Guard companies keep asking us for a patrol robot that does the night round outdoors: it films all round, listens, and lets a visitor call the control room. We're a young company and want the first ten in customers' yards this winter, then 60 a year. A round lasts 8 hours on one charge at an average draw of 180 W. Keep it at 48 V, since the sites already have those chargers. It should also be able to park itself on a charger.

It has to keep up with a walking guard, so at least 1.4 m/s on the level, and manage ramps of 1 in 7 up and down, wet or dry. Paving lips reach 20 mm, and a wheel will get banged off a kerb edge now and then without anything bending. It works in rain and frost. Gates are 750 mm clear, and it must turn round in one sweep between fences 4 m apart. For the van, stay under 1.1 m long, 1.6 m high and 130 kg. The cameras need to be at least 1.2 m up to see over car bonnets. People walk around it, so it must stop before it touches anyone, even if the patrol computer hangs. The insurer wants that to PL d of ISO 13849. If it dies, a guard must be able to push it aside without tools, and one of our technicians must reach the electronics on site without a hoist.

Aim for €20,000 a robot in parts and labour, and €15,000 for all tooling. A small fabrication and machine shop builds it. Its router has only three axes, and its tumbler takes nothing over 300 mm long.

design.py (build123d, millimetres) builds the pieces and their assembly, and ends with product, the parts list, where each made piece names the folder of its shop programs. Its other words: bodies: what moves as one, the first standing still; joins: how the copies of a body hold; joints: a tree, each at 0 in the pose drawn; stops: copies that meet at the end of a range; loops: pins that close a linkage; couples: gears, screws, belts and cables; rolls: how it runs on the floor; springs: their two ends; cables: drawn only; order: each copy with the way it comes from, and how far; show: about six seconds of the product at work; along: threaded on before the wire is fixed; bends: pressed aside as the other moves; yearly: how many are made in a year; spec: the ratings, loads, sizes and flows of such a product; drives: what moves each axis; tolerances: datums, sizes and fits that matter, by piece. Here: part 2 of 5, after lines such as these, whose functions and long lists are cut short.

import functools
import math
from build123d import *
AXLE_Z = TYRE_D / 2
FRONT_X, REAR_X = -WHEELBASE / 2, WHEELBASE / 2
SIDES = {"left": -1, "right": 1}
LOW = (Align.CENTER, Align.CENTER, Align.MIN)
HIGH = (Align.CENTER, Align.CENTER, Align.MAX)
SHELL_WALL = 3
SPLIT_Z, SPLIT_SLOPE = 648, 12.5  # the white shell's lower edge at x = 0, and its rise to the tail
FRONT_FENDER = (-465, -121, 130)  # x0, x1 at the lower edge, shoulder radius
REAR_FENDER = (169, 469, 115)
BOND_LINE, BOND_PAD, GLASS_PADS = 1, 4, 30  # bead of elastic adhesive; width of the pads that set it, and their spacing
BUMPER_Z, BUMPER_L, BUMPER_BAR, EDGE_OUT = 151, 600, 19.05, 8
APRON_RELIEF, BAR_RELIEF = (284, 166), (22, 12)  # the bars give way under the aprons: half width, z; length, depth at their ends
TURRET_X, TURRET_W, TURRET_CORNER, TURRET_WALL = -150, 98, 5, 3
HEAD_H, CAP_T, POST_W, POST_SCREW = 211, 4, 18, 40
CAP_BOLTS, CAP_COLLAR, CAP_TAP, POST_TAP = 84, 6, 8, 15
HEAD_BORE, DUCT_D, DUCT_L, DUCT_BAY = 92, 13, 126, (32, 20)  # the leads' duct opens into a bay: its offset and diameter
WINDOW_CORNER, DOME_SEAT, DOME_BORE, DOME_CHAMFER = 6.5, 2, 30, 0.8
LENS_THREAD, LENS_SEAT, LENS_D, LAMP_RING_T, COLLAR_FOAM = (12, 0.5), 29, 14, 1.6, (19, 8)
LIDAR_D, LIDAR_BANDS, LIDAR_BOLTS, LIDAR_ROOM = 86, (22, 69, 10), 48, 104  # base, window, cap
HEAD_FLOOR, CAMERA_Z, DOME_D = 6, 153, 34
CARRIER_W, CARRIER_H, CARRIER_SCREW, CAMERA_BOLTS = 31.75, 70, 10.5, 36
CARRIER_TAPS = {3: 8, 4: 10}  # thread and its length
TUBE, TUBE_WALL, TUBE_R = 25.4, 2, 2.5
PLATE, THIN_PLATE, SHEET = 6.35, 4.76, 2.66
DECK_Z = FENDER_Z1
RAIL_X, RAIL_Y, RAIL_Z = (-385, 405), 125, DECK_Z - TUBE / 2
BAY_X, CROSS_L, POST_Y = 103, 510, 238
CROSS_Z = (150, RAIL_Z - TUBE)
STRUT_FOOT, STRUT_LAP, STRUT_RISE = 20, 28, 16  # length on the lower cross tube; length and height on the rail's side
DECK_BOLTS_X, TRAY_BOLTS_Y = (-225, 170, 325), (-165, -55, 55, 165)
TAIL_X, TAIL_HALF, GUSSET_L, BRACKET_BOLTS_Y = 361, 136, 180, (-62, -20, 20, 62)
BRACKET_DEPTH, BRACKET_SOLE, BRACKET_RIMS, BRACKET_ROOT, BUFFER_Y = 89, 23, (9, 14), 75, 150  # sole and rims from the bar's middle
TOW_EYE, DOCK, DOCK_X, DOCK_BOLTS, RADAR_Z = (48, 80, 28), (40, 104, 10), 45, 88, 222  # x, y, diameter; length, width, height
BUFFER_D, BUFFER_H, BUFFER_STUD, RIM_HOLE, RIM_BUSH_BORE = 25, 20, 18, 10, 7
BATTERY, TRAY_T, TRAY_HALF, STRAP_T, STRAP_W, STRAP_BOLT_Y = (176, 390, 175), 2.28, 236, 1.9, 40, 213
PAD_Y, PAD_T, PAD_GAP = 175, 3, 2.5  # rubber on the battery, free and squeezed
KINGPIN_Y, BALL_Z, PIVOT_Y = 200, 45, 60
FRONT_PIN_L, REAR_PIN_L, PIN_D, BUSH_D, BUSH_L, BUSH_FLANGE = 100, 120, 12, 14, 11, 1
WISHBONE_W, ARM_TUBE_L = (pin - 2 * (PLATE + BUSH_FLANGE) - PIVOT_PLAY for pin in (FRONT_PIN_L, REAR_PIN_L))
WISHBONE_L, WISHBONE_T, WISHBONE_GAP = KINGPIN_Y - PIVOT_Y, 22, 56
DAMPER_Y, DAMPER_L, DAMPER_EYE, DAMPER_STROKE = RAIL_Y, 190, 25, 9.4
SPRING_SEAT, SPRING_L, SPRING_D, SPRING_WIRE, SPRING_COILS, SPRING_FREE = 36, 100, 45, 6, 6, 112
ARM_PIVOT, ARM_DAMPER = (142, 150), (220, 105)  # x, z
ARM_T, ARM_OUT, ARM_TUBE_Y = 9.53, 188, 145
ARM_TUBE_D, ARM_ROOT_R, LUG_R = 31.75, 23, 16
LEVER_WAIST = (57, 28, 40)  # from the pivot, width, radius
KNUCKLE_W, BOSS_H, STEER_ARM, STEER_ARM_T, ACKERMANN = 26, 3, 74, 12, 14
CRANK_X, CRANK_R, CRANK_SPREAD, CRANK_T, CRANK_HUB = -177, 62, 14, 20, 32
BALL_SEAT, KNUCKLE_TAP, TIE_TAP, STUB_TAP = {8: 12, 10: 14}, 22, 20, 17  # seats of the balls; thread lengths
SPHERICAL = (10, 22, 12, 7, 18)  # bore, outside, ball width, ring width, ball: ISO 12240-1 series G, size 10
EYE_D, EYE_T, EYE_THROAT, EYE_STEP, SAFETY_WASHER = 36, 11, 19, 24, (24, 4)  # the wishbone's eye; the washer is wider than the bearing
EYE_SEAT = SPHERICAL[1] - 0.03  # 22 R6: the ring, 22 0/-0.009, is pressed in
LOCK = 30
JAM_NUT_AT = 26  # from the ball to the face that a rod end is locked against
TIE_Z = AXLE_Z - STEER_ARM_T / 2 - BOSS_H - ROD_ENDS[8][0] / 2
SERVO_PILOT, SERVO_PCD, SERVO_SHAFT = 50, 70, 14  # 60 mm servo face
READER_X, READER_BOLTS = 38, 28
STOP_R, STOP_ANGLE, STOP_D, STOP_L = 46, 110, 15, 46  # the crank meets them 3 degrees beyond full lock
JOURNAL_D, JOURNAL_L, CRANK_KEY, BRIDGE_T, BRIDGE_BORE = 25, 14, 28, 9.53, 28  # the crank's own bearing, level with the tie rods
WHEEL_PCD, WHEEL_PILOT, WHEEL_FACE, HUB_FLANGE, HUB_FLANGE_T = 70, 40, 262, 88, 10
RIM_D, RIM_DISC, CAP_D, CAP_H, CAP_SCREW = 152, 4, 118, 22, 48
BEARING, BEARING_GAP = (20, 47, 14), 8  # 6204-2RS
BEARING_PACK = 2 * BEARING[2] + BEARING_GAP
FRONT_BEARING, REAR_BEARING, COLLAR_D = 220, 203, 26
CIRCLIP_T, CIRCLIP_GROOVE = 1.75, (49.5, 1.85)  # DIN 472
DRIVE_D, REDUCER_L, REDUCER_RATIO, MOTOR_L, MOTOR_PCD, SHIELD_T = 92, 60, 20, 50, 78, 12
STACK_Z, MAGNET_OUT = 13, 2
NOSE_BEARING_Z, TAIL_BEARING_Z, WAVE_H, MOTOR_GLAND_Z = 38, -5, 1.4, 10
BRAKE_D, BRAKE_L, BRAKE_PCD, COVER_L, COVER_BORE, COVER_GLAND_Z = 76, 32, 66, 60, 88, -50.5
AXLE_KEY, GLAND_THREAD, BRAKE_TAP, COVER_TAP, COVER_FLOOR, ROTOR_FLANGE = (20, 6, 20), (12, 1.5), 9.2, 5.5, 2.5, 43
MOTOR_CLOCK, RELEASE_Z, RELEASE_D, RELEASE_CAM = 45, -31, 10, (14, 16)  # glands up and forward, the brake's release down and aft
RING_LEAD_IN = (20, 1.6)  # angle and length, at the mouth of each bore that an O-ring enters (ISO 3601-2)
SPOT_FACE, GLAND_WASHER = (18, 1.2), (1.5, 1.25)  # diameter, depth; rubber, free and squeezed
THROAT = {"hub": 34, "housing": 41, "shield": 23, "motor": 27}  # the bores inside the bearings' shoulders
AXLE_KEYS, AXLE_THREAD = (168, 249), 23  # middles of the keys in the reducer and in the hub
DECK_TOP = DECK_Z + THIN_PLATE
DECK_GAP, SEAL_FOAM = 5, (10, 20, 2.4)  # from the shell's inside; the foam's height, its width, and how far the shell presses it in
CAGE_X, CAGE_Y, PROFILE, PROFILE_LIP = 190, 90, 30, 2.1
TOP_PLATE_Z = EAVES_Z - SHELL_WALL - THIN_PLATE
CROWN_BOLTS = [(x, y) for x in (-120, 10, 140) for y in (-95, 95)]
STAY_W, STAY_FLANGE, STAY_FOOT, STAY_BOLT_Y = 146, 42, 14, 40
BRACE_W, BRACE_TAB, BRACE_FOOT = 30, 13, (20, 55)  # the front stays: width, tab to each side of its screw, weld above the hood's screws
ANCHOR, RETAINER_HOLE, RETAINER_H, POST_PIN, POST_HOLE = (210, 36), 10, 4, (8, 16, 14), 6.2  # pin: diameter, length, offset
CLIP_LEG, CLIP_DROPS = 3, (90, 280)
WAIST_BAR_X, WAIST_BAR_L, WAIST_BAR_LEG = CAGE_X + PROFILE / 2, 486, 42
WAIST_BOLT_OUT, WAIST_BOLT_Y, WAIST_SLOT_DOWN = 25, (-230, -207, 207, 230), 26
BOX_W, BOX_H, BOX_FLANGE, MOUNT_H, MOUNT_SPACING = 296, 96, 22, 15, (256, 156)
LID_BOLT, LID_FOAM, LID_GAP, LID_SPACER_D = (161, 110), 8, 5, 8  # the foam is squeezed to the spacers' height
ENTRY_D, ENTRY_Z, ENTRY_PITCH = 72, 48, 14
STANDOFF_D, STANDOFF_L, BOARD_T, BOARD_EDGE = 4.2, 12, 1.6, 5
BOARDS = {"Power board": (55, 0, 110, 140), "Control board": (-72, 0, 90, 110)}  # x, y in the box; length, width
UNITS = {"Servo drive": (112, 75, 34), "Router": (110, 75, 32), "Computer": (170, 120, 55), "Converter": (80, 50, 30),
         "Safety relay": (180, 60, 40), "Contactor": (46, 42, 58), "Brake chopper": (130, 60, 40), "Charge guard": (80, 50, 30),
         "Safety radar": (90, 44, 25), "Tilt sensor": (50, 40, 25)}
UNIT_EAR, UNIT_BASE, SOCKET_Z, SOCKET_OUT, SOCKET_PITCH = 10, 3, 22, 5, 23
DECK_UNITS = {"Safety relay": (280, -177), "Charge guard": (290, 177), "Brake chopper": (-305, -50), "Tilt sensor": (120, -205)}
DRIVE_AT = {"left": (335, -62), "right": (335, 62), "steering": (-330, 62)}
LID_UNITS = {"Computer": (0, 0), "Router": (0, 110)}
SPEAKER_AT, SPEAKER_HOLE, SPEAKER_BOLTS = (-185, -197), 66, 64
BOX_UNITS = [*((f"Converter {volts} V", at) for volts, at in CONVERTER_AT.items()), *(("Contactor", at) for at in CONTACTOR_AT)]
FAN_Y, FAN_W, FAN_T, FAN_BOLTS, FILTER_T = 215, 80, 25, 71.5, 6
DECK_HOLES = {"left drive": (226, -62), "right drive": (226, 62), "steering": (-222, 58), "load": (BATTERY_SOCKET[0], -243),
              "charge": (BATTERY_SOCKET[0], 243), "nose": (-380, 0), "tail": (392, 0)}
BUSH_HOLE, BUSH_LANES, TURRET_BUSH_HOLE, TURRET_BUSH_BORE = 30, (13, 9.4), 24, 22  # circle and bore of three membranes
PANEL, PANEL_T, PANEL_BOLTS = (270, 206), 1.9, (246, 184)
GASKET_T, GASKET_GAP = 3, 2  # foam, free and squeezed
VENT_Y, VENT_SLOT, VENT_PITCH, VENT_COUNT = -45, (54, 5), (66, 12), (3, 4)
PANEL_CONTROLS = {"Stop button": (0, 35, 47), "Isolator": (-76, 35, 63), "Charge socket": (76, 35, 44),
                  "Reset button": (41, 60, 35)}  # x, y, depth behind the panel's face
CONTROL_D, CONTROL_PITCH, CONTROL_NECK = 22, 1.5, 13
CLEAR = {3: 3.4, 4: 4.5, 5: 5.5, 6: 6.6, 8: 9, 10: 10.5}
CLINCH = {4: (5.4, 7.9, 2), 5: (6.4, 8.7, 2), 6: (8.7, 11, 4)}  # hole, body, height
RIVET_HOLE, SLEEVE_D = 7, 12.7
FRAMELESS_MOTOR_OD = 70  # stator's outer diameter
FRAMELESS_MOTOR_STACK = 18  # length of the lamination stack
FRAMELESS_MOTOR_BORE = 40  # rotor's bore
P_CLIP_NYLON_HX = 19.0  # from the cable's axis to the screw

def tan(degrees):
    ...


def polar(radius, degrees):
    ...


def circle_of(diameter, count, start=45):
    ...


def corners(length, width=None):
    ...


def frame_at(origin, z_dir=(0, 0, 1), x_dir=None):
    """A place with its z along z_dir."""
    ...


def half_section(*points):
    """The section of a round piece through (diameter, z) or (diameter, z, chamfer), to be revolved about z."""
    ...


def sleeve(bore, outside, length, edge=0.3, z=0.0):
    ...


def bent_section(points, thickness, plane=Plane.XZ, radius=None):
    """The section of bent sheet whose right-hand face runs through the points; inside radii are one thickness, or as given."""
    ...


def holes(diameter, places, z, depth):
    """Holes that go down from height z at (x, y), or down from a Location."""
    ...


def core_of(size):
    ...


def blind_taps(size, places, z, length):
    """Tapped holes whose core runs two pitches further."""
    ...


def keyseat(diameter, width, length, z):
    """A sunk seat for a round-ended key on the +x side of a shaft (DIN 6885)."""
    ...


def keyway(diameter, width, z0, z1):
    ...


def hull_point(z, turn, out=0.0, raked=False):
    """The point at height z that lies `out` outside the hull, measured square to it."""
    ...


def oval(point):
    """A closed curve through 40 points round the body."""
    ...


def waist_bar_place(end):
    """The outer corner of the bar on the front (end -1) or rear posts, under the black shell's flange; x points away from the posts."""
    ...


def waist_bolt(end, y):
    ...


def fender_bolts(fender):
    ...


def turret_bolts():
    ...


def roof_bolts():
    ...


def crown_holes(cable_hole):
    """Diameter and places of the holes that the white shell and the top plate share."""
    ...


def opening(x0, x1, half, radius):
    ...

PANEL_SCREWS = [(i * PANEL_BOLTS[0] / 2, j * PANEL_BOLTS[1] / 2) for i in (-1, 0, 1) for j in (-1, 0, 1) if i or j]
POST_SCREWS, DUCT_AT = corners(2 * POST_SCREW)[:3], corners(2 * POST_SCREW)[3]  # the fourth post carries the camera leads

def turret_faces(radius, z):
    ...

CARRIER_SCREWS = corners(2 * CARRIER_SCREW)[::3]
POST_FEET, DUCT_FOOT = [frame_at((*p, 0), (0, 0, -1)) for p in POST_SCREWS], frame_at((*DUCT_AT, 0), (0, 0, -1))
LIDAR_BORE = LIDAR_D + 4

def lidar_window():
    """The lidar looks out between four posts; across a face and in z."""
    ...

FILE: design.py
def make_turret_head():
    """Aluminium: carrier, floor and walls lead the cameras' 8 W to the air at 1.9 K/W, so they run 15 K above it, 30 K in full sun."""
    faces, room = turret_faces(TURRET_W / 2, CAMERA_Z), HEAD_H - LIDAR_ROOM - HEAD_FLOOR
    with BuildPart() as part:
        with BuildSketch():
            RectangleRounded(TURRET_W, TURRET_W, TURRET_CORNER)
        extrude(amount=HEAD_H)
        holes(LIDAR_BORE, [(0, 0)], LIDAR_ROOM, LIDAR_ROOM)
        for turn in range(0, 360, 90):
            extrude(Rot(0, 0, turn) * (Plane.YZ.offset(TURRET_W / 2) * lidar_window()), amount=-POST_W, mode=Mode.SUBTRACT)
        holes(HEAD_BORE, [(0, 0)], HEAD_H, room)
        holes(DUCT_BAY[1], [(DUCT_BAY[0], DUCT_BAY[0])], HEAD_H, room)
        holes(DUCT_D, [DUCT_FOOT], 0, DUCT_L)
        with Locations((*DUCT_AT, DUCT_L)):  # the drill's point
            Cone(DUCT_D / 2, 0, DUCT_D / 2 / tan(59), align=LOW, mode=Mode.SUBTRACT)
        blind_taps(3, corners(CAP_BOLTS), HEAD_H, CAP_TAP)
        blind_taps(6, POST_FEET, 0, POST_TAP)
        holes(CLEAR[4], CARRIER_SCREWS, LIDAR_ROOM + HEAD_FLOOR, HEAD_FLOOR)
        holes(DOME_BORE, faces, 0, 8)
        holes(DOME_D + 0.2, faces, 0, DOME_SEAT)
        with Locations(*faces):
            Cone(DOME_D / 2 + 0.1, DOME_D / 2 + 0.1 + DOME_CHAMFER, DOME_CHAMFER, align=HIGH, mode=Mode.SUBTRACT)
    return part.part


def make_lens_collar():
    """Black foam between lamp ring and dome, which keeps the infrared out of the lens."""
    return make_washer(LENS_D, *COLLAR_FOAM)


def make_turret_cap():
    with BuildPart() as part:
        with BuildSketch():
            RectangleRounded(TURRET_W, TURRET_W, TURRET_CORNER)
        extrude(amount=CAP_T)
        fillet(part.faces().sort_by(Axis.Z)[-1].edges(), 1.5)
        with BuildSketch():  # spigot
            Circle(HEAD_BORE / 2 - 0.4)
            Circle(HEAD_BORE / 2 - TURRET_WALL, mode=Mode.SUBTRACT)
        extrude(amount=-GASKET_GAP - 3)
        with Locations(*corners(CAP_BOLTS)):  # the screws clamp these collars, and so set the foam's squeeze
            Cylinder(CAP_COLLAR / 2, GASKET_GAP, align=HIGH)
        with Locations(*((*p, CAP_T) for p in corners(CAP_BOLTS))):
            CounterSinkHole(CLEAR[3] / 2, 3.4, CAP_T + GASKET_GAP, 90)
    return part.part


def make_cap_gasket():
    with BuildPart() as part:
        with BuildSketch():
            RectangleRounded(TURRET_W, TURRET_W, TURRET_CORNER)
            Circle(HEAD_BORE / 2, mode=Mode.SUBTRACT)
        extrude(amount=GASKET_T)
        holes(CAP_COLLAR + 0.2, corners(CAP_BOLTS), GASKET_T, GASKET_T)
    return part.part


CARRIER_CAMERA_Z = CAMERA_Z - LIDAR_ROOM - HEAD_FLOOR


def camera_screws():
    return [face * Pos(way * CAMERA_BOLTS / 2, 0) for face in turret_faces(CARRIER_W / 2, CARRIER_CAMERA_Z) for way in (-1, 1)]


def carrier_feet():
    return [frame_at((*p, 0), (0, 0, -1)) for p in CARRIER_SCREWS]


def make_camera_carrier():
    with BuildPart() as part:
        Box(CARRIER_W, CARRIER_W, CARRIER_H, align=LOW)
        blind_taps(3, camera_screws(), 0, CARRIER_TAPS[3])
        blind_taps(4, carrier_feet(), 0, CARRIER_TAPS[4])
    return part.part


def square_tube(length, d, places):
    """Tube along x, drilled through along z."""
    with BuildPart() as part:
        with BuildSketch(Plane.YZ):
            RectangleRounded(TUBE, TUBE, TUBE_R)
            RectangleRounded(TUBE - 2 * TUBE_WALL, TUBE - 2 * TUBE_WALL, TUBE_R - TUBE_WALL, mode=Mode.SUBTRACT)
        extrude(amount=length / 2, both=True)
        holes(d, [(x, 0) for x in places], TUBE / 2, TUBE)
    return part.part


RAIL_MID, FRAME_POST_L = sum(RAIL_X) / 2, CROSS_Z[1] - CROSS_Z[0] - TUBE
TUBES = {  # length, hole, places
    "Top rail": (RAIL_X[1] - RAIL_X[0], SLEEVE_D + 0.1, [x - RAIL_MID for x in DECK_BOLTS_X]),
    "Cross tube": (CROSS_L, SLEEVE_D + 0.1, TRAY_BOLTS_Y),
    "Frame post": (FRAME_POST_L, 4, [FRAME_POST_L / 2 - 8]),  # the hole at its foot vents it for welding, and drains it
}


def make_top_rail():
    return square_tube(*TUBES["Top rail"])


def make_cross_tube():
    return square_tube(*TUBES["Cross tube"])


def make_frame_post():
    return square_tube(*TUBES["Frame post"])


def unit_screws(kind, at=(0, 0)):
    return [(at[0] + way * (UNITS[kind][0] / 2 + UNIT_EAR), at[1]) for way in (-1, 1)]


BRACKET_BOLTS, RADAR_SCREWS = [(y, BUMPER_Z) for y in BRACKET_BOLTS_Y], unit_screws("Safety radar", (0, RADAR_Z))
WISHBONE_PIVOTS = [(y, AXLE_Z + z) for y, z in corners(2 * PIVOT_Y, 2 * BALL_Z)]
DAMPER_TOP_Z = AXLE_Z - BALL_Z + DAMPER_L


def hanger(foot, half):
    """A plate that hangs from both rails, in y and z."""
    under, inner, outer = DECK_Z - TUBE, RAIL_Y - TUBE / 2 - 0.2, RAIL_Y + TUBE / 2 + 8
    right = [(half, foot), (half, 195), (outer, 250), (outer, under), (inner, under), (inner, under + 16)]
    with BuildSketch() as sketch:
        Polygon(*right, *((-y, z) for y, z in right[::-1]), align=None)
        fillet(sketch.vertices().filter_by(lambda v: v.Y < under - 1), 14)
        Polygon((-32, 205), (32, 205), (100, 300), (-100, 300), align=None, mode=Mode.SUBTRACT)
        fillet(sketch.faces()[0].inner_wires()[0].vertices(), 12)
    return sketch.sketch


def make_bulkhead():
    with BuildPart() as part:
        extrude(hanger(AXLE_Z - BALL_Z - 17, PIVOT_Y + 17), amount=PLATE)
        holes(PIN_D, WISHBONE_PIVOTS, PLATE, PLATE)
        holes(CLEAR[10], [(side * DAMPER_Y, DAMPER_TOP_Z) for side in SIDES.values()], PLATE, PLATE)
        holes(6, BRACKET_BOLTS, PLATE, PLATE)
        holes(4, RADAR_SCREWS, PLATE, PLATE)
    return part.part


def make_tail_plate():
    with BuildPart() as part:
        extrude(hanger(BUMPER_Z - 25, TAIL_HALF), amount=PLATE)
        holes(6, BRACKET_BOLTS, PLATE, PLATE)
        holes(4, RADAR_SCREWS, PLATE, PLATE)
    return part.part


def make_tail_gusset():
    """Stands under a rail, behind the tail plate: the two take a knock of 3.5 kN on the bumper, as the rails do."""
    reach = RAIL_X[1] - TAIL_X - PLATE - 3
    with BuildPart() as part:
        with BuildSketch():
            Polygon((0, 0), (0, -GUSSET_L), (10, -GUSSET_L), (reach, -20), (reach, 0), align=None)
        extrude(amount=THIN_PLATE)
    return part.part


CRANK_STOPS = [(x, side * y) for side in SIDES.values() for x, y in [polar(STOP_R, STOP_ANGLE)]]
BRIDGE_FLANK = [polar(BRIDGE_BORE / 2 + 8, 34), *((CRANK_STOPS[1][0] + x, CRANK_STOPS[1][1] + y) for x, y in (polar(11, 34), (-11, 0)))]
READER_SCREWS = [(READER_X, side * READER_BOLTS / 2) for side in SIDES.values()]


def make_steering_plate():
    nose, tail = FRONT_X + FRONT_PIN_L / 2 - CRANK_X, -BAY_X - CRANK_X
    right = [(nose, 36), (-45, 36), (-28, 56), (10, 56), (45, 38), (tail, 38)]
    with BuildPart() as part:
        with BuildSketch():
            Polygon(*((x, -y) for x, y in right), *right[::-1], align=None)
        extrude(amount=PLATE)
        holes(SERVO_PILOT + 0.2, [(0, 0)], PLATE, PLATE)
        holes(CLEAR[5], circle_of(SERVO_PCD, 4), PLATE, PLATE)
        holes(CLEAR[8], CRANK_STOPS, PLATE, PLATE)
        holes(3, READER_SCREWS, PLATE, PLATE)
    return part.part


def make_steering_bridge():
    """Hangs on the crank's stops and carries its bush, so that the tie rods don't bend the servo's shaft."""
    with BuildPart() as part:
        with BuildSketch():
            Circle(BRIDGE_BORE / 2 + 8)
            with Locations(*CRANK_STOPS):
                Circle(11)
            Polygon(*[(x, side * y) for side in (1, -1) for x, y in BRIDGE_FLANK[::side]], align=None)
        extrude(amount=BRIDGE_T)
        holes(BRIDGE_BORE, [(0, 0)], BRIDGE_T, BRIDGE_T)
        holes(CLEAR[8], CRANK_STOPS, BRIDGE_T, BRIDGE_T)
    return part.part


def make_arm_lug():
    """Hooks over the rear cross tube."""
    face = BAY_X + TUBE / 2 - ARM_PIVOT[0]
    with BuildPart() as part:
        with BuildSketch():
            Polygon((face, -14), (15, -14), (15, 14), (face, 24), (face - 20, 24), (face - 20, TUBE / 2), (face, TUBE / 2), align=None)
        extrude(amount=PLATE)
        fillet(part.edges().filter_by(Axis.Z).group_by(Axis.X)[-1], 12)
        holes(PIN_D, [(0, 0)], PLATE, PLATE)
    return part.part


def make_inner_arm_lug():
    """Spans both rear cross tubes, so that the arm's pull doesn't twist the lower one."""
    face, top = BAY_X + TUBE / 2 - ARM_PIVOT[0], CROSS_Z[1] + STRUT_FOOT / 2 - ARM_PIVOT[1]
    with BuildPart() as part:
        with BuildSketch() as outline:
            Polygon((face, -14), (15, -14), (15, 14), (face + 12, top), (face, top), align=None)
            fillet(outline.vertices().group_by(Axis.X)[-1], 12)
        extrude(amount=PLATE)
        holes(PIN_D, [(0, 0)], PLATE, PLATE)
    return part.part


STRUT_Z = (CROSS_Z[0] + TUBE / 2, DECK_Z - TUBE + STRUT_RISE)  # from the top of a lower cross tube to the side of a rail
REAR_EYE = (ARM_DAMPER[0], ARM_DAMPER[1] + DAMPER_L)


def make_damper_lug():
    """Laps on the rail's side, and runs on as a strut to the lower cross tube. A kerb's 2.7 kN at the wheel is 5.8 kN in the damper;
    the triangle takes it, and leaves 120 MPa in the rail (190 at the welds) and 165 in the lugs and cross tubes, where S235 yields at 235."""
    heel, (sole, top) = BAY_X - STRUT_FOOT / 2 - REAR_EYE[0], (z - REAR_EYE[1] for z in STRUT_Z)
    with BuildPart() as part:
        with BuildSketch() as outline:
            Circle(LUG_R)
            Polygon((heel, sole), (heel + STRUT_FOOT, sole), (-LUG_R / 2, 0), (LUG_R, 0), (LUG_R, top), (-STRUT_LAP, top), align=None)
            fillet(outline.vertices().sort_by_distance((-LUG_R, -LUG_R / 2))[0], 6)
        extrude(amount=THIN_PLATE)
        holes(CLEAR[10], [(0, 0)], THIN_PLATE, THIN_PLATE)
    return part.part


def make_front_strut():
    """From the middle of its foot on the lower cross tube to the rail's side, at the bulkhead: off a kerb the nose stays under 170 MPa."""
    nose, top = FRONT_X + FRONT_PIN_L / 2 + BAY_X, STRUT_Z[1] - STRUT_Z[0]
    with BuildPart() as part:
        with BuildSketch():
            Polygon((-STRUT_FOOT / 2, 0), (STRUT_FOOT / 2, 0), (STRUT_FOOT / 2, 6), (nose + STRUT_LAP, top), (nose, top),
                    (nose, top - STRUT_RISE), align=None)
        extrude(amount=THIN_PLATE)
    return part.part


def mirrored(right):
    """A whole section from the points of its right half."""
    return [(-x, z) for x, z in right[::-1]] + right


TRAY_SECTION, TRAY_W = mirrored([(TRAY_HALF, 0), (TRAY_HALF, -18)])[::-1], 2 * BAY_X + TUBE - 6
STRAP_SECTION = mirrored([(BATTERY[1] / 2 + 1, BATTERY[2] + PAD_GAP), (BATTERY[1] / 2 + 1, 0), (STRAP_BOLT_Y + 12, 0)])
BRACKET_SECTION = [(0, BRACKET_RIMS[0]), (0, -BRACKET_SOLE), (BRACKET_DEPTH, -BRACKET_SOLE), (BRACKET_DEPTH, BRACKET_RIMS[1])]
BRACKET_PLAN = [(0, BRACKET_ROOT), (12, BRACKET_ROOT), (BRACKET_DEPTH - 12, BUFFER_Y + 16), (BRACKET_DEPTH, BUFFER_Y + 16)]
BOX_END_SECTION = [(BOX_W / 2, 0), (BOX_W / 2, BOX_H - SHEET), (BOX_W / 2 + BOX_FLANGE, BOX_H - SHEET)]
BOX_SECTION, BOX_L, LID_W = mirrored(BOX_END_SECTION), BOX_W - 2 * SHEET, BOX_W + 2 * BOX_FLANGE


def make_battery_tray():
    with BuildPart() as part:
        extrude(bent_section(TRAY_SECTION, TRAY_T, Plane.YZ), amount=TRAY_W / 2, both=True)
        holes(CLEAR[8], [(way * BAY_X, y) for way in (-1, 1) for y in TRAY_BOLTS_Y], 0, TRAY_T)
        holes(CLEAR[6], [(0, side * STRAP_BOLT_Y) for side in SIDES.values()], 0, TRAY_T)
    return part.part


def make_battery_strap():
    with BuildPart() as part:
        extrude(bent_section(STRAP_SECTION, STRAP_T, Plane.YZ), amount=STRAP_W / 2, both=True)
        holes(CLEAR[6], [(0, side * STRAP_BOLT_Y) for side in SIDES.values()], STRAP_T, STRAP_T)
    return part.part


BUFFERS, DOCK_SCREWS = [(side * BUFFER_Y, 0) for side in SIDES.values()], [(DOCK_X, side * DOCK_BOLTS / 2) for side in SIDES.values()]
BRACKET_RIM_HOLES = [  # its screws; the buffers; the way of the driver and of the edge's lead
    (CLEAR[6], [frame_at((0, y, 0), (-1, 0, 0)) for y in BRACKET_BOLTS_Y]),
    (CLEAR[6], [frame_at((BRACKET_DEPTH, y, 0), (1, 0, 0)) for y, _ in BUFFERS]),
    (RIM_HOLE, [frame_at((BRACKET_DEPTH, y, 0), (1, 0, 0)) for y in (0, *BRACKET_BOLTS_Y)])]
BRACKET_SOLE_HOLES = [(TOW_EYE[2], [(TOW_EYE[0], side * TOW_EYE[1]) for side in SIDES.values()]), (CLEAR[6], DOCK_SCREWS), (16, [(DOCK_X, 0)])]


def make_bumper_bracket():
    """A channel that stands out from its plate along x; its sole takes a knock in its own plane, and has two eyes for a tow rope."""
    with BuildPart() as part:
        extrude(bent_section(BRACKET_SECTION, THIN_PLATE), amount=BRACKET_PLAN[-1][1], both=True)
        with BuildSketch():
            Polygon(*((x, -y) for x, y in BRACKET_PLAN), *BRACKET_PLAN[::-1], align=None)
        extrude(amount=2 * BRACKET_SOLE, both=True, mode=Mode.INTERSECT)
        for diameter, places in BRACKET_RIM_HOLES:
            holes(diameter, places, 0, THIN_PLATE)
        for diameter, places in BRACKET_SOLE_HOLES:
            holes(diameter, places, THIN_PLATE - BRACKET_SOLE, THIN_PLATE)
    return part.part


def make_bumper_bar():
    with BuildPart() as part:
        Box(BUMPER_L, BUMPER_BAR, BUMPER_BAR, align=LOW)
        with Locations(*((way * BUMPER_L / 2, 0) for way in (-1, 1))):  # its ends pass the arches
            Box(2 * BAR_RELIEF[0], BUMPER_BAR, BAR_RELIEF[1], align=LOW, mode=Mode.SUBTRACT)
        holes(6, BUFFERS, BUMPER_BAR, BUMPER_BAR)
        holes(CLEAR[6], [(0, 0)], BUMPER_BAR, BUMPER_BAR)  # for the edge's lead
    return part.part


DECK_BOLTS = [(x, side * RAIL_Y) for x in DECK_BOLTS_X for side in SIDES.values()]
CAGE_POSTS = corners(2 * CAGE_X, 2 * CAGE_Y)
FAN_SCREWS = [(x, side * FAN_Y + y) for side in SIDES.values() for x, y in corners(FAN_BOLTS)]
SPEAKER_SCREWS = [(SPEAKER_AT[0] + x, SPEAKER_AT[1] + y) for x, y in corners(SPEAKER_BOLTS)]
POST_PINS = corners(2 * CAGE_X, 2 * (CAGE_Y + POST_PIN[2]))  # each stands in a slot of its post, and keeps it square
DECK_UNIT_SCREWS = [p for kind, at in [*(("Servo drive", at) for at in DRIVE_AT.values()), *DECK_UNITS.items()] for p in unit_screws(kind, at)]
DECK_TAPS = SPEAKER_SCREWS + DECK_UNIT_SCREWS + corners(*MOUNT_SPACING)
FENDER_BOLTS = fender_bolts(FRONT_FENDER) + fender_bolts(REAR_FENDER)


def deck_outline(inside):
    """The black shell's section at the deck's seal, that far within its wall."""
    z = DECK_TOP + SEAL_FOAM[0] / 2
    return Face(oval(lambda turn: hull_point(z, turn, -SHELL_WALL - inside) - Vector(0, 0, z)))


def make_deck_seal():
    """Bonded round the deck's edge; the black shell wedges down on it and takes a third off its free rim, so the fans' filtered air
    can leave only past the electronics."""
    height, width, squeeze = SEAL_FOAM
    with BuildPart() as part:
        extrude(deck_outline(-squeeze) - deck_outline(width - squeeze), amount=height, dir=(0, 0, 1))
    return part.part


def make_deck():
    with BuildPart() as part:
        extrude(deck_outline(DECK_GAP), amount=THIN_PLATE, dir=(0, 0, 1))
        holes(CLEAR[8], DECK_BOLTS + CAGE_POSTS, THIN_PLATE, THIN_PLATE)
        holes(POST_PIN[0], POST_PINS, THIN_PLATE, THIN_PLATE)
        holes(CLEAR[4], FAN_SCREWS, THIN_PLATE, THIN_PLATE)
        holes(FAN_W - 4, [(0, side * FAN_Y) for side in SIDES.values()], THIN_PLATE, THIN_PLATE)
        holes(SPEAKER_HOLE, [SPEAKER_AT], THIN_PLATE, THIN_PLATE)
        holes(BUSH_HOLE, DECK_HOLES.values(), THIN_PLATE, THIN_PLATE)
        holes(4, DECK_TAPS, THIN_PLATE, THIN_PLATE)
        holes(CLINCH[6][0], FENDER_BOLTS, THIN_PLATE, THIN_PLATE)
    return part.part


def cage_profile():
    """Aluminium profile 30 x 30 with four slots of 8 and a core for M8."""
    face, lip = PROFILE / 2, PROFILE / 2 - PROFILE_LIP
    slot = [(face + 1, 4.1), (lip, 4.1), (lip, 8.3), (10.3, 8.3), (6.3, 4.3)]
    with BuildSketch() as sketch:
        RectangleRounded(PROFILE, PROFILE, 2)
        Circle(core_of(8) / 2, mode=Mode.SUBTRACT)
        for turn in range(0, 360, 90):
            Polygon(*((x, -y) for x, y in slot), *slot[::-1], rotation=turn, align=None, mode=Mode.SUBTRACT)
    return sketch.sketch


CAGE_POST_L, CAGE_TAP, CAGE_LEAD_IN = TOP_PLATE_Z - DECK_TOP, 20, 10
CAGE_FOOT = frame_at((0, 0, 0), (0, 0, -1))
BAR_SCREW_Z = {end: waist_bar_place(end).position.Z - WAIST_SLOT_DOWN for end in (-1, 1)}
POST_HOLES = [frame_at((PROFILE / 2, 0, z - DECK_TOP), (1, 0, 0)) for z in BAR_SCREW_Z.values()]


def make_cage_post():
    with BuildPart() as part:
        extrude(cage_profile(), amount=CAGE_POST_L)
        holes(8, [CAGE_FOOT], 0, CAGE_TAP)
        holes(POST_HOLE, POST_HOLES, 0, PROFILE)  # the screws of the bars reach into these, which set their height
        with Locations((0, 0, CAGE_POST_L)):  # a pin of the top plate drops into the core
            CounterSinkHole(core_of(8) / 2, CAGE_LEAD_IN / 2, 3, 90)
    return part.part


def make_top_plate():
    with BuildPart() as part:
        extrude(opening(-228, 228, 118, 30), amount=THIN_PLATE)
        holes(6, CAGE_POSTS, THIN_PLATE, THIN_PLATE)
        holes(CLINCH[6][0], CROWN_BOLTS, THIN_PLATE, THIN_PLATE)
        holes(110, [(-20, 0)], THIN_PLATE, THIN_PLATE)
        for diameter, places in crown_holes(TURRET_BUSH_HOLE):
            holes(diameter, places, THIN_PLATE, THIN_PLATE)
    return part.part


def waist_slot_screw(y):
    return frame_at((SHEET, y, -WAIST_SLOT_DOWN), (1, 0, 0))


def waist_section(end):
    return [polar(WAIST_BAR_LEG, end * SPLIT_SLOPE), (0, 0), (0, -WAIST_BAR_LEG)]


def waist_bar(end):
    """Its flange points away from the cage, so that the box's lid lifts straight out."""
    with BuildPart() as part:
        extrude(bent_section(waist_section(end), SHEET), amount=WAIST_BAR_L / 2, both=True)
        holes(CLINCH[6][0], [waist_bolt(end, y) for y in WAIST_BOLT_Y], 0, SHEET)
        holes(CLEAR[6], [waist_slot_screw(side * CAGE_Y) for side in SIDES.values()], 0, SHEET)
    return part.part


def make_waist_bar():
    return waist_bar(1)


def make_front_waist_bar():
    return waist_bar(-1)


ANCHOR_SCREWS, HOOD_SCREWS = ([(side * y, 0) for side in SIDES.values()] for y in (CAGE_Y, STAY_BOLT_Y))


def make_hood_anchor():
    """Spans the rear posts in line with the service opening, and carries the hood's two captive screws."""
    with BuildPart() as part:
        with BuildSketch():
            RectangleRounded(*ANCHOR, 5)
        extrude(amount=THIN_PLATE)
        holes(CLEAR[6], ANCHOR_SCREWS, THIN_PLATE, THIN_PLATE)
        holes(RETAINER_HOLE, HOOD_SCREWS, THIN_PLATE, THIN_PLATE)
    return part.part


def stay_face(y, drop):
    """A place on the face of a stay that looks to the tail, with z pointing out."""
    return frame_at((0, y, -drop), (1, 0, 0))

STAY_DROP = TOP_PLATE_Z - BAR_SCREW_Z[-1]  # from the top plate down to the hood's screws
STAY_SECTION = [(0, -STAY_DROP - STAY_FOOT), (0, 0), (-STAY_FLANGE, 0)]
STAY_NUTS = [stay_face(y, STAY_DROP) for y, _ in HOOD_SCREWS]
CLIP_NUTS = [stay_face(P_CLIP_NYLON_HX, drop) for drop in CLIP_DROPS]
BRACE_TOPS = turret_bolts()[:2]
BRACE_SECTION = [*((WAIST_BAR_X - SHEET - BRACE_TOPS[0][0], rise - STAY_DROP) for rise in BRACE_FOOT), (BRACE_TAB, 0), (-BRACE_TAB, 0)]


def make_front_stay():
    """Runs from a front screw of the turret down to the rear stay's foot; the triangle holds the hood's nose down."""
    with BuildPart() as part:
        extrude(bent_section(BRACE_SECTION, SHEET), amount=BRACE_W / 2, both=True)
        holes(CLEAR[6], [(0, 0)], 0, SHEET)
    return part.part


def make_rear_stay():
    """Hangs from the top plate and ties the hood down to its anchor."""
    with BuildPart() as part:
        extrude(bent_section(STAY_SECTION, SHEET), amount=STAY_W / 2, both=True)
        holes(CLEAR[6], [(x - WAIST_BAR_X, y) for x, y in roof_bolts()], 0, SHEET)
        holes(CLINCH[6][0], STAY_NUTS, 0, SHEET)
        holes(CLINCH[5][0], CLIP_NUTS, 0, SHEET)
    return part.part


# ================================================================ front suspension and steering
WISHBONE_NOSE = WISHBONE_L - EYE_STEP
DAMPER_ON_WISHBONE = DAMPER_Y - PIVOT_Y


def wishbone_outline():
    half = EYE_D / 2
    right = [(half, WISHBONE_L), (half, WISHBONE_NOSE - 2), (WISHBONE_W / 2, WISHBONE_NOSE - 27), (WISHBONE_W / 2, -12)]
    with BuildSketch() as sketch:
        with BuildLine():
            Polyline(*right, *((-x, y) for x, y in right[::-1]))
            ThreePointArc((-half, WISHBONE_L), (0, WISHBONE_L + half), (half, WISHBONE_L))
        make_face()
        fillet(sketch.vertices().filter_by(lambda v: 0 < v.Y < WISHBONE_NOSE), 8)
        fillet(sketch.vertices().filter_by(lambda v: v.Y < 0), 1.5)
        with Locations((0, 15)):  # the spring stands in this window
            RectangleRounded(WISHBONE_GAP, WISHBONE_NOSE - 40, 8, align=(Align.CENTER, Align.MIN), mode=Mode.SUBTRACT)
    return sketch.sketch


WISHBONE_HOLES = {"pivot": frame_at((WISHBONE_W / 2, 0, 0), (1, 0, 0)),
                  "damper": frame_at((WISHBONE_W / 2, DAMPER_ON_WISHBONE, 0), (1, 0, 0))}


def make_wishbone():
    """Pivots about x, with its ball at +y. The bearing goes in from +z, and the wheel's load draws it onto the shoulder toward the knuckle:
    2.7 kN off a kerb is 66 MPa in the eye's neck."""
    with BuildPart() as part:
        extrude(wishbone_outline(), amount=WISHBONE_T / 2, both=True)
        holes(BUSH_D, [WISHBONE_HOLES["pivot"]], 0, WISHBONE_W)
        holes(CLEAR[10], [WISHBONE_HOLES["damper"]], 0, WISHBONE_W)
        with Locations(*((0, WISHBONE_L, way * (EYE_T + WISHBONE_T) / 2) for way in (-1, 1))):
            Box(WISHBONE_W, 2 * EYE_STEP, WISHBONE_T, mode=Mode.SUBTRACT)
        holes(EYE_SEAT, [(0, WISHBONE_L)], EYE_T / 2, (EYE_T + SPHERICAL[3]) / 2)
        holes(EYE_THROAT, [(0, WISHBONE_L)], EYE_T / 2, EYE_T)
    return part.part


STEER_BALL = polar(STEER_ARM, -ACKERMANN)
KNUCKLE_H, STUB_SPIGOT = BALL_Z - SPHERICAL[2] / 2, 16  # from the axle to each ball's seat


def knuckle_post():
    with BuildSketch() as sketch:
        RectangleRounded(KNUCKLE_W, KNUCKLE_W, 3)
    return sketch.sketch


def knuckle_outline():
    half = KNUCKLE_W / 2
    with BuildSketch() as sketch:
        add(knuckle_post())
        with Locations(STEER_BALL):
            Circle(9)
        Polygon((0, -half), (half, -half), *((STEER_BALL[0] + x, STEER_BALL[1] + y) for x, y in (polar(9, -95), polar(9, 70))),
                (half - 2, half - 0.2), (0, half), align=None)
    return sketch.sketch


def make_knuckle():
    """Kingpin along z, stub axle toward +y, steering arm toward +x; turned over, it serves the other side."""
    with BuildPart() as part:
        extrude(knuckle_post(), amount=KNUCKLE_H - BOSS_H, both=True)
        extrude(knuckle_outline(), amount=STEER_ARM_T / 2, both=True)
        Cylinder(BALL_SEAT[10] / 2, 2 * KNUCKLE_H)
        with Locations(STEER_BALL):
            Cylinder(BALL_SEAT[8] / 2, STEER_ARM_T + 2 * BOSS_H)
        holes(8, [STEER_BALL], STEER_ARM_T, 2 * STEER_ARM_T)
        blind_taps(10, [frame_at((0, 0, way * KNUCKLE_H), (0, 0, way)) for way in (-1, 1)], 0, KNUCKLE_TAP)
        holes(STUB_SPIGOT, [frame_at((0, KNUCKLE_W / 2, 0), (0, 1, 0))], 0, KNUCKLE_W)
    return part.part


def make_stub_axle():
    """z from the kingpin outward."""
    face, seat = KNUCKLE_W / 2, FRONT_BEARING - KINGPIN_Y
    end, spigot, journal = seat + BEARING_PACK - 0.5, STUB_SPIGOT + 0.03, BEARING[0] - 0.01
    with BuildPart() as part:
        revolve(half_section((0, 0.5 - face), (spigot, 0.5 - face, 0.8), (spigot, face), (COLLAR_D, face, 0.4), (COLLAR_D, seat, 0.4),
                             (journal, seat), (journal, end, 0.8), (12, end), (12, end + AXLE_THREAD, 1.2), (0, end + AXLE_THREAD)), Axis.Z)
        blind_taps(8, [frame_at((0, 0, 0.5 - face), (0, 0, -1))], 0, STUB_TAP)
    return part.part


def circlip_groove(bore, bearing_face):
    diameter, width = CIRCLIP_GROOVE
    return [(bore, bearing_face), (diameter, bearing_face), (diameter, bearing_face - width), (bore, bearing_face - width)]


def make_front_hub():
    """z from the wheel's face outward."""
    seat, bore = FRONT_BEARING - WHEEL_FACE, BEARING[1] - 0.02
    with BuildPart() as part:
        revolve(half_section((bore, seat - 5.5, 0.6), (58, seat - 5.5, 0.6), (58, -HUB_FLANGE_T), (HUB_FLANGE, -HUB_FLANGE_T, 0.6),
                             (HUB_FLANGE, 0, 0.6), (WHEEL_PILOT - 0.05, 0), (WHEEL_PILOT - 0.05, 6, 0.8),
                             (THROAT["hub"], 6), (THROAT["hub"], seat + BEARING_PACK), (bore, seat + BEARING_PACK),
                             *circlip_groove(bore, seat)), Axis.Z)
        holes(8, circle_of(WHEEL_PCD, 4), 0, HUB_FLANGE_T)
    return part.part


def spacer(bore, outside, length):
    with BuildPart() as part:
        revolve(sleeve(bore, outside, length), Axis.Z)
    return part.part


DAMPER_SPACERS = {"Long spacer": (FRONT_PIN_L - 2 * PLATE - DAMPER_EYE) / 2 - 0.2, "Short spacer": (WISHBONE_GAP - DAMPER_EYE) / 2 - 0.05}


def make_inner_spacer():
    return spacer(BEARING[0] + 0.2, COLLAR_D, BEARING_GAP)


def make_outer_spacer():
    return spacer(41, BEARING[1] - 0.2, BEARING_GAP)


def make_crush_sleeve():
    """Tapped M8, welded into a frame tube on its chamfers and dressed flush: deck and tray need no nuts."""
    with BuildPart() as part:
        revolve(half_section((8, 0), (SLEEVE_D, 0, 1), (SLEEVE_D, TUBE, 1), (8, TUBE)), Axis.Z)
    return part.part


def make_crank_stop():
    return spacer(8.5, STOP_D, STOP_L)


def make_long_spacer():
    return spacer(10.2, 15, DAMPER_SPACERS["Long spacer"])


def make_short_spacer():
    return spacer(10.2, 15, DAMPER_SPACERS["Short spacer"])


CRANK_BALLS = [(-CRANK_R, side * CRANK_SPREAD) for side in SIDES.values()]


def crank_outline():
    with BuildSketch() as sketch:
        Circle(CRANK_HUB / 2)
        with Locations(*CRANK_BALLS):
            Circle(9)
        flank = [polar(CRANK_HUB / 2, 83), (-CRANK_R + polar(9, 83)[0], CRANK_SPREAD + polar(9, 83)[1]), (-CRANK_R - 9, CRANK_SPREAD)]
        Polygon(*flank, *((x, -y) for x, y in flank[::-1]), align=None)
    return sketch.sketch


CRANK_SET_SCREW = frame_at((CRANK_HUB / 2, 0, CRANK_T / 2), (1, 0, 0))


def make_steering_crank():
    """The key bears 87 MPa at the rated torque, and a set screw holds it down."""
    with BuildPart() as part:
        extrude(crank_outline(), amount=CRANK_T)
        with Locations(*CRANK_BALLS):
            Cylinder(BALL_SEAT[8] / 2, BOSS_H, align=HIGH)
        revolve(half_section((0, 0), (0, -JOURNAL_L), (JOURNAL_D - 0.05, -JOURNAL_L, 0.5), (JOURNAL_D - 0.05, 0)), Axis.Z)
        holes(8, CRANK_BALLS, CRANK_T, CRANK_T + BOSS_H)
        holes(SERVO_SHAFT, [(0, 0)], CRANK_T, CRANK_T + JOURNAL_L)
        keyway(SERVO_SHAFT, 5, -JOURNAL_L, CRANK_T)
        holes(5, [CRANK_SET_SCREW], 0, 8)
    return part.part


def knuckle_ball(side, turn):
    x, y = polar(STEER_ARM, turn - side * ACKERMANN)
    return Vector(FRONT_X + x, side * KINGPIN_Y + y, TIE_Z)


def crank_ball(side, turn):
    return (Pos(CRANK_X, 0, TIE_Z) * Rot(0, 0, turn) * Pos(-CRANK_R, side * CRANK_SPREAD)).position


TIE_L = (knuckle_ball(1, 0) - crank_ball(1, 0)).length


def closing(gap, low, high):
    """The angle between low and high at which a tie rod just spans the gap."""
    for _ in range(50):
        middle = (low + high) / 2
        low, high = (middle, high) if (gap(middle).length > TIE_L) == (gap(low).length > TIE_L) else (low, middle)
    return low


CRANK_TURN = closing(lambda turn: knuckle_ball(-1, LOCK) - crank_ball(-1, turn), -60, 0)
STEER = {-1: LOCK, 1: closing(lambda turn: knuckle_ball(1, turn) - crank_ball(1, CRANK_TURN), 0, 45)}
TIE_ROD_L = round(TIE_L - 2 * JAM_NUT_AT)


def make_tie_rod():
    with BuildPart() as part:
        revolve(half_section((0, 0), (14.3, 0, 0.8), (14.3, TIE_ROD_L, 0.8), (0, TIE_ROD_L)), Axis.Z)
        blind_taps(8, [frame_at((0, 0, 0), (0, 0, -1)), frame_at((0, 0, TIE_ROD_L))], 0, TIE_TAP)
    return part.part


def make_spring():
    with BuildPart() as part:
        Cylinder(SPRING_D / 2, SPRING_L, align=LOW)
        Cylinder(SPRING_D / 2 - SPRING_WIRE, SPRING_L, align=LOW, mode=Mode.SUBTRACT)
    return part.part


def make_hub_cap():
    def dome(inset):
        edge = CAP_D / 2 - inset
        with BuildSketch(Plane.XZ) as sketch:
            with BuildLine():
                crown = ThreePointArc((edge - 3, CAP_H - 4 - inset), (edge / 2, CAP_H - 1.3 - inset), (10, CAP_H - inset))
                Polyline(crown @ 1, (0, CAP_H - inset), (0, 0), (edge, 0), crown @ 0)
            make_face()
            fillet(sketch.vertices().sort_by_distance((edge, CAP_H))[0], 4 - inset)
        return sketch.sketch

    with BuildPart() as part:
        revolve(dome(0), Axis.Z)
        revolve(dome(2.5), Axis.Z, mode=Mode.SUBTRACT)
        with Locations(*circle_of(2 * CAP_SCREW, 2, 0)):
            Cylinder(7, CAP_H - 4.5, align=LOW)
        holes(8, circle_of(2 * CAP_SCREW, 2, 0), CAP_H + 1, CAP_H - 5)
        holes(CLEAR[4], circle_of(2 * CAP_SCREW, 2, 0), 6, 6)
        holes(14, [(0, 0)], CAP_H + 1, 2)
    return part.part


# ================================================================ trailing arms and drives
ARM_L = math.dist(ARM_PIVOT, (REAR_X, AXLE_Z))
LEVER_L = math.dist(ARM_PIVOT, ARM_DAMPER)
HOUSING_SPIGOT, HOUSING_FLANGE_T, SEAL = 56, 8, (30, 47, 7)


def link_outline(length, near, far):
    """Two circles along x and their tangents."""
    turn = math.degrees(math.acos((near - far) / length))
    flank = [polar(near, turn), (length + polar(far, turn)[0], polar(far, turn)[1])]
    with BuildSketch() as sketch:
        with BuildLine():
            Line(*flank)
            Line(*((x, -y) for x, y in flank))
            ThreePointArc(flank[0], (-near, 0), (flank[0][0], -flank[0][1]))
            ThreePointArc(flank[1], (length + far, 0), (flank[1][0], -flank[1][1]))
        make_face()
    return sketch.sketch


def make_arm_plate():
    """A kerb's 2.7 kN bends and twists it to 175 MPa (240 at the tube's weld), where S355 yields at 355."""
    with BuildPart() as part:
        extrude(link_outline(ARM_L, ARM_ROOT_R, DRIVE_D / 2), amount=ARM_T)
        holes(ARM_TUBE_D + 0.3, [(0, 0)], ARM_T, ARM_T)
        holes(HOUSING_SPIGOT + 0.3, [(ARM_L, 0)], ARM_T, ARM_T)
        holes(CLEAR[6], [(ARM_L + x, y) for x, y in circle_of(SERVO_PCD, 4)], ARM_T, ARM_T)
    return part.part


def make_damper_lever():
    """Its waist clears the damper's spring seat at full droop, whichever way up it is welded."""
    at, width, radius = LEVER_WAIST
    with BuildPart() as part:
        with BuildSketch():
            add(link_outline(LEVER_L, ARM_ROOT_R, 14))
            with Locations(*((at, way * (width / 2 + radius)) for way in (-1, 1))):
                Circle(radius, mode=Mode.SUBTRACT)
        extrude(amount=THIN_PLATE)
        holes(ARM_TUBE_D + 0.3, [(0, 0)], THIN_PLATE, THIN_PLATE)
        holes(CLEAR[10], [(LEVER_L, 0)], THIN_PLATE, THIN_PLATE)
    return part.part


def make_arm_tube():
    """Carries the wheel's moment from the plate to the levers: 454 N m off a kerb is 75 MPa of shear, and 145 MPa with the bending."""
    with BuildPart() as part:
        revolve(sleeve(BUSH_D, ARM_TUBE_D, ARM_TUBE_L, 0.5), Axis.Z)
    return part.part


def make_bearing_housing():
    """z from the arm plate's outer face outward."""
    seat, bore, back = REAR_BEARING - ARM_OUT, BEARING[1] + 0.01, 0.5 - ARM_T  # H7: the outer rings stand still, and slide in
    shoulder = seat + BEARING_PACK
    nose = shoulder + 4 + SEAL[2] + 0.5
    with BuildPart() as part:
        revolve(half_section((SERVO_PILOT, back, 0.5), (HOUSING_SPIGOT, back, 0.5), (HOUSING_SPIGOT, 0), (84, 0, 0.5),
                             (84, HOUSING_FLANGE_T, 0.5), (58, HOUSING_FLANGE_T), (58, nose, 0.8),
                             (SEAL[1], nose, 0.5), (SEAL[1], shoulder + 4), (THROAT["housing"], shoulder + 4),
                             (THROAT["housing"], shoulder), (bore, shoulder), *circlip_groove(bore, seat), (bore, back + 5, 0.6),
                             (SERVO_PILOT, back + 5)), Axis.Z)
        holes(CLEAR[6], circle_of(SERVO_PCD, 4), HOUSING_FLANGE_T, HOUSING_FLANGE_T)
    return part.part


AXLE_SEATS = [z - REAR_BEARING for z in AXLE_KEYS]


def make_rear_axle():
    """z from the inner bearing outward."""
    start, end, journal = AXLE_SEATS[0] - 14, WHEEL_FACE - 0.5 - REAR_BEARING, BEARING[0] + 0.01
    with BuildPart() as part:
        revolve(half_section((0, start), (19.98, start, 0.8), (19.98, -6), (COLLAR_D, -6, 0.4), (COLLAR_D, 0, 0.4), (journal, 0),
                             (journal, BEARING_PACK - 0.5), (19.98, BEARING_PACK - 0.5), (19.98, end, 0.8), (12, end),
                             (12, end + AXLE_THREAD, 1.2), (0, end + AXLE_THREAD)), Axis.Z)
        for z in AXLE_SEATS:
            keyseat(*AXLE_KEY, z)
    return part.part


DRIVE_HUB_BACK = REAR_BEARING + BEARING_PACK - WHEEL_FACE


def make_drive_hub():
    """z from the wheel's face outward; the seal runs on its boss."""
    with BuildPart() as part:
        revolve(half_section((20, DRIVE_HUB_BACK, 0.5), (SEAL[0], DRIVE_HUB_BACK, 1.2), (SEAL[0], -HUB_FLANGE_T),
                             (HUB_FLANGE, -HUB_FLANGE_T, 0.6), (HUB_FLANGE, 0, 0.6), (WHEEL_PILOT - 0.05, 0), (WHEEL_PILOT - 0.05, 6, 0.8),
                             (32, 6), (32, 0), (20, 0, 0.5)), Axis.Z)
        holes(8, circle_of(WHEEL_PCD, 4), 0, HUB_FLANGE_T)
        keyway(*AXLE_KEY[:2], DRIVE_HUB_BACK, 0)
    return part.part


def radial(degrees, radius, z):
    return frame_at((*polar(radius, degrees), z), (*polar(1, degrees), 0))


MOTOR_GLAND, COVER_GLAND = radial(0, DRIVE_D / 2, MOTOR_GLAND_Z), radial(0, DRIVE_D / 2, COVER_GLAND_Z)
RELEASE = radial(180, DRIVE_D / 2, RELEASE_Z)
ROTOR_Z, ROTOR_L = STACK_Z - MAGNET_OUT, FRAMELESS_MOTOR_STACK + 2 * MAGNET_OUT
COVER_SCREWS = [radial(turn, DRIVE_D / 2, -4.5) for turn in (0, 90, 180, 270)]  # outside the O-ring


def make_motor_housing():
    """z from its open end toward the reducer; the drive's other pieces share this origin."""
    shoulder, seat, bore = STACK_Z + FRAMELESS_MOTOR_STACK, NOSE_BEARING_Z, FRAMELESS_MOTOR_OD + 0.05
    with BuildPart() as part:
        revolve(half_section((bore, 0, 0.6), (DRIVE_D, 0, 0.5), (DRIVE_D, MOTOR_L, 0.5), (SERVO_PILOT - 0.03, MOTOR_L),
                             (SERVO_PILOT - 0.03, MOTOR_L + 2.5, 0.5), (THROAT["motor"], MOTOR_L + 2.5), (THROAT["motor"], seat + 9),
                             (32.01, seat + 9), (32.01, seat, 0.5), (FRAMELESS_MOTOR_OD - 2, seat), (FRAMELESS_MOTOR_OD - 2, shoulder),
                             (bore, shoulder)), Axis.Z)
        holes(CLEAR[4], circle_of(MOTOR_PCD, 4), MOTOR_L, MOTOR_L)
        holes(SPOT_FACE[0], [MOTOR_GLAND], 0, SPOT_FACE[1])
        holes(GLAND_THREAD[0], [MOTOR_GLAND], 0, 14)
    return part.part


SHIELD_TAPS = [frame_at((*p, -SHIELD_T), (0, 0, -1)) for p in circle_of(BRAKE_PCD, 3, 90)]
SHIELD_BOLTS = [frame_at((*p, -SHIELD_T), (0, 0, -1)) for p in circle_of(MOTOR_PCD, 4)]
SHIELD_GROOVE = (COVER_BORE - 2.4, -10.4, 2)  # diameter, z, width


def make_end_shield():
    """Steel, since the brake's disc rubs on it; the tail bearing slides in it against a wave washer."""
    rim, (groove, z, width), floor = COVER_BORE - 0.08, SHIELD_GROOVE, TAIL_BEARING_Z - WAVE_H
    with BuildPart() as part:
        revolve(half_section((THROAT["shield"], -SHIELD_T), (rim, -SHIELD_T, 0.6), (rim, z), (groove, z), (groove, z + width),
                             (rim, z + width), (rim, 0), (FRAMELESS_MOTOR_OD, 0), (FRAMELESS_MOTOR_OD, 3, 0.5), (28.02, 3, 0.5),
                             (28.02, floor), (THROAT["shield"], floor)), Axis.Z)
        holes(CLEAR[4], SHIELD_BOLTS, 0, SHIELD_T)
        blind_taps(4, SHIELD_TAPS, 0, BRAKE_TAP)
        blind_taps(3, COVER_SCREWS, (COVER_BORE - DRIVE_D) / 2, COVER_TAP)
    return part.part


ROTOR_KEYS = {"reducer": (14, 5, 16, MOTOR_L + 13), "brake": (10, 3, 10, -SHIELD_T - 7)}  # shaft, width, length, z


def make_rotor_shaft():
    tail, nose, shoulder = -SHIELD_T - BRAKE_L - 10, MOTOR_L + 24, ROTOR_Z + ROTOR_L
    back, front, seat = TAIL_BEARING_Z, NOSE_BEARING_Z, FRAMELESS_MOTOR_BORE - 0.03
    with BuildPart() as part:
        revolve(half_section((0, tail), (9.98, tail, 0.5), (9.98, back - 1), (12.01, back - 1, 0.4), (12.01, back + 8), (16, back + 8),
                             (16, ROTOR_Z - 1), (seat, ROTOR_Z - 1, 0.5), (seat, shoulder), (ROTOR_FLANGE, shoulder),
                             (ROTOR_FLANGE, shoulder + 2),
                             (19, shoulder + 2), (19, front), (15.01, front), (15.01, front + 9.5), (13.98, front + 10), (13.98, nose, 0.6),
                             (0, nose)), Axis.Z)
        for key in ROTOR_KEYS.values():
            keyseat(*key)
    return part.part


def make_brake_cover():
    """Both O-rings go in greased, over lead-ins whose edges are rounded by tumbling."""
    angle, lead = RING_LEAD_IN
    flare = lead * tan(angle)
    with BuildPart() as part:
        revolve(half_section((0, -COVER_L), (DRIVE_D, -COVER_L, 1.5), (DRIVE_D, 0, 0.3), (COVER_BORE + 2 * flare, 0), (COVER_BORE, -lead),
                             (COVER_BORE, -SHIELD_T - 5), (80, -SHIELD_T - 9), (80, COVER_FLOOR - COVER_L), (0, COVER_FLOOR - COVER_L)), Axis.Z)
        holes(CLEAR[3], COVER_SCREWS, 0, 3)
        holes(SPOT_FACE[0], [COVER_GLAND], 0, SPOT_FACE[1])
        holes(GLAND_THREAD[0], [COVER_GLAND], 0, 9)
        holes(RELEASE_D, [RELEASE], 0, 8)
        with Locations(RELEASE):
            Cone(RELEASE_D / 2, RELEASE_D / 2 + flare, lead, align=HIGH, mode=Mode.SUBTRACT)
    return part.part


# ================================================================ box, boards and panel
def board_holes(name):
    return corners(*(size - 2 * BOARD_EDGE for size in BOARDS[name][2:]))


def board_posts(name):
    return [(BOARDS[name][0] + x, BOARDS[name][1] + y) for x, y in board_holes(name)]


def unit_kind(name):
    return next(kind for kind in UNITS if name.startswith(kind))


BOX_UNIT_SCREWS = [p for name, at in BOX_UNITS for p in unit_screws(unit_kind(name), at)]
LID_UNIT_SCREWS = [p for name, at in LID_UNITS.items() for p in unit_screws(name, at)]
END_SCREWS = [(LID_BOLT[0], k * LID_BOLT[1]) for k in (-1, 0, 1)]
SIDE_SCREWS = [(y, side * x) for side in SIDES.values() for x, y in END_SCREWS]
LID_SCREWS = SIDE_SCREWS + [(end * x, y) for end in (-1, 1) for x, y in END_SCREWS]
ENTRY = frame_at((BOX_W / 2, 0, ENTRY_Z), (1, 0, 0))
BOARD_POSTS = [p for name in BOARDS for p in board_posts(name)]


def make_electronics_box():
    """Floor and both sides, as a trough along x."""
    with BuildPart() as part:
        extrude(bent_section(BOX_SECTION, SHEET, Plane.YZ), amount=BOX_L / 2, both=True)
        holes(STANDOFF_D, BOARD_POSTS, SHEET, SHEET)
        holes(CLINCH[4][0], BOX_UNIT_SCREWS, SHEET, SHEET)
        holes(CLINCH[4][0], SIDE_SCREWS, BOX_H, SHEET)
        holes(CLEAR[4], corners(*MOUNT_SPACING), SHEET, SHEET)
    return part.part


def make_box_end():
    """TIG welded tight to the trough; the seam between the rims is filled and dressed flat for the gasket."""
    with BuildPart() as part:
        extrude(bent_section(BOX_END_SECTION, SHEET), amount=LID_W / 2, both=True)
        holes(CLINCH[4][0], END_SCREWS, BOX_H, SHEET)
        holes(ENTRY_D, [ENTRY], 0, SHEET)
    return part.part


def make_box_lid():
    with BuildPart() as part:
        with BuildSketch():
            RectangleRounded(LID_W, LID_W, 4)
        extrude(amount=SHEET)
        holes(CLEAR[4], LID_SCREWS, SHEET, SHEET)
        holes(CLINCH[4][0], LID_UNIT_SCREWS, SHEET, SHEET)
    return part.part


def make_lid_gasket():
    with BuildPart() as part:
        with BuildSketch():
            RectangleRounded(LID_W, LID_W, 4)
            RectangleRounded(BOX_W, BOX_W, 8, mode=Mode.SUBTRACT)
        extrude(amount=LID_FOAM)
        holes(LID_SPACER_D, LID_SCREWS, LID_FOAM, LID_FOAM)
    return part.part


def bare_board(name):
    with BuildPart() as part:
        Box(*BOARDS[name][2:], BOARD_T, align=LOW)
        holes(3.2, board_holes(name), BOARD_T, BOARD_T)
    return part.part


def make_power_board():
    return bare_board("Power board")


def make_control_board():
    return bare_board("Control board")


def make_service_panel():
    with BuildPart() as part:
        with BuildSketch():
            RectangleRounded(*PANEL, 12)
            with Locations((0, VENT_Y)), GridLocations(*VENT_PITCH, *VENT_COUNT):  # the cooling air leaves here
                SlotOverall(*VENT_SLOT, mode=Mode.SUBTRACT)
        extrude(amount=PANEL_T)
        holes(CLEAR[5], PANEL_SCREWS, PANEL_T, PANEL_T)
        holes(CONTROL_D + 0.3, [at[:2] for at in PANEL_CONTROLS.values()], PANEL_T, PANEL_T)
    return part.part


def make_rain_baffle():
    """A pocket behind the panel's slots, open at the top; its floor drains out through the lowest row. It stands on four pads,
    in a bead of MS polymer on primer, which takes up the nylon's growth."""
    width, height = ((count - 1) * pitch + size for count, pitch, size in zip(VENT_COUNT, VENT_PITCH, VENT_SLOT))
    sill, top, depth, rise, wall = VENT_Y - height / 2, VENT_Y + height / 2 + 16, 18, 8, 2.5
    with BuildPart() as part:
        with BuildSketch(Plane.YZ):
            Polygon((sill - 2 * wall, 0), (sill + rise - wall, -depth - wall), (top, -depth - wall), (top, 0), align=None)
        extrude(amount=width / 2 + 2 * wall, both=True)
        with BuildSketch(Plane.YZ):
            Polygon((sill, 0), (sill + rise, -depth), (top, -depth), (top, 0), align=None)
        extrude(amount=width / 2, both=True, mode=Mode.SUBTRACT)
        split(bisect_by=Plane.XY.offset(-BOND_LINE), keep=Keep.BOTTOM)
        with Locations((0, (sill + top) / 2)), GridLocations(width + 2 * wall, height, 2, 2):
            Box(BOND_PAD, 2 * BOND_PAD, BOND_LINE, align=HIGH)
    return part.part
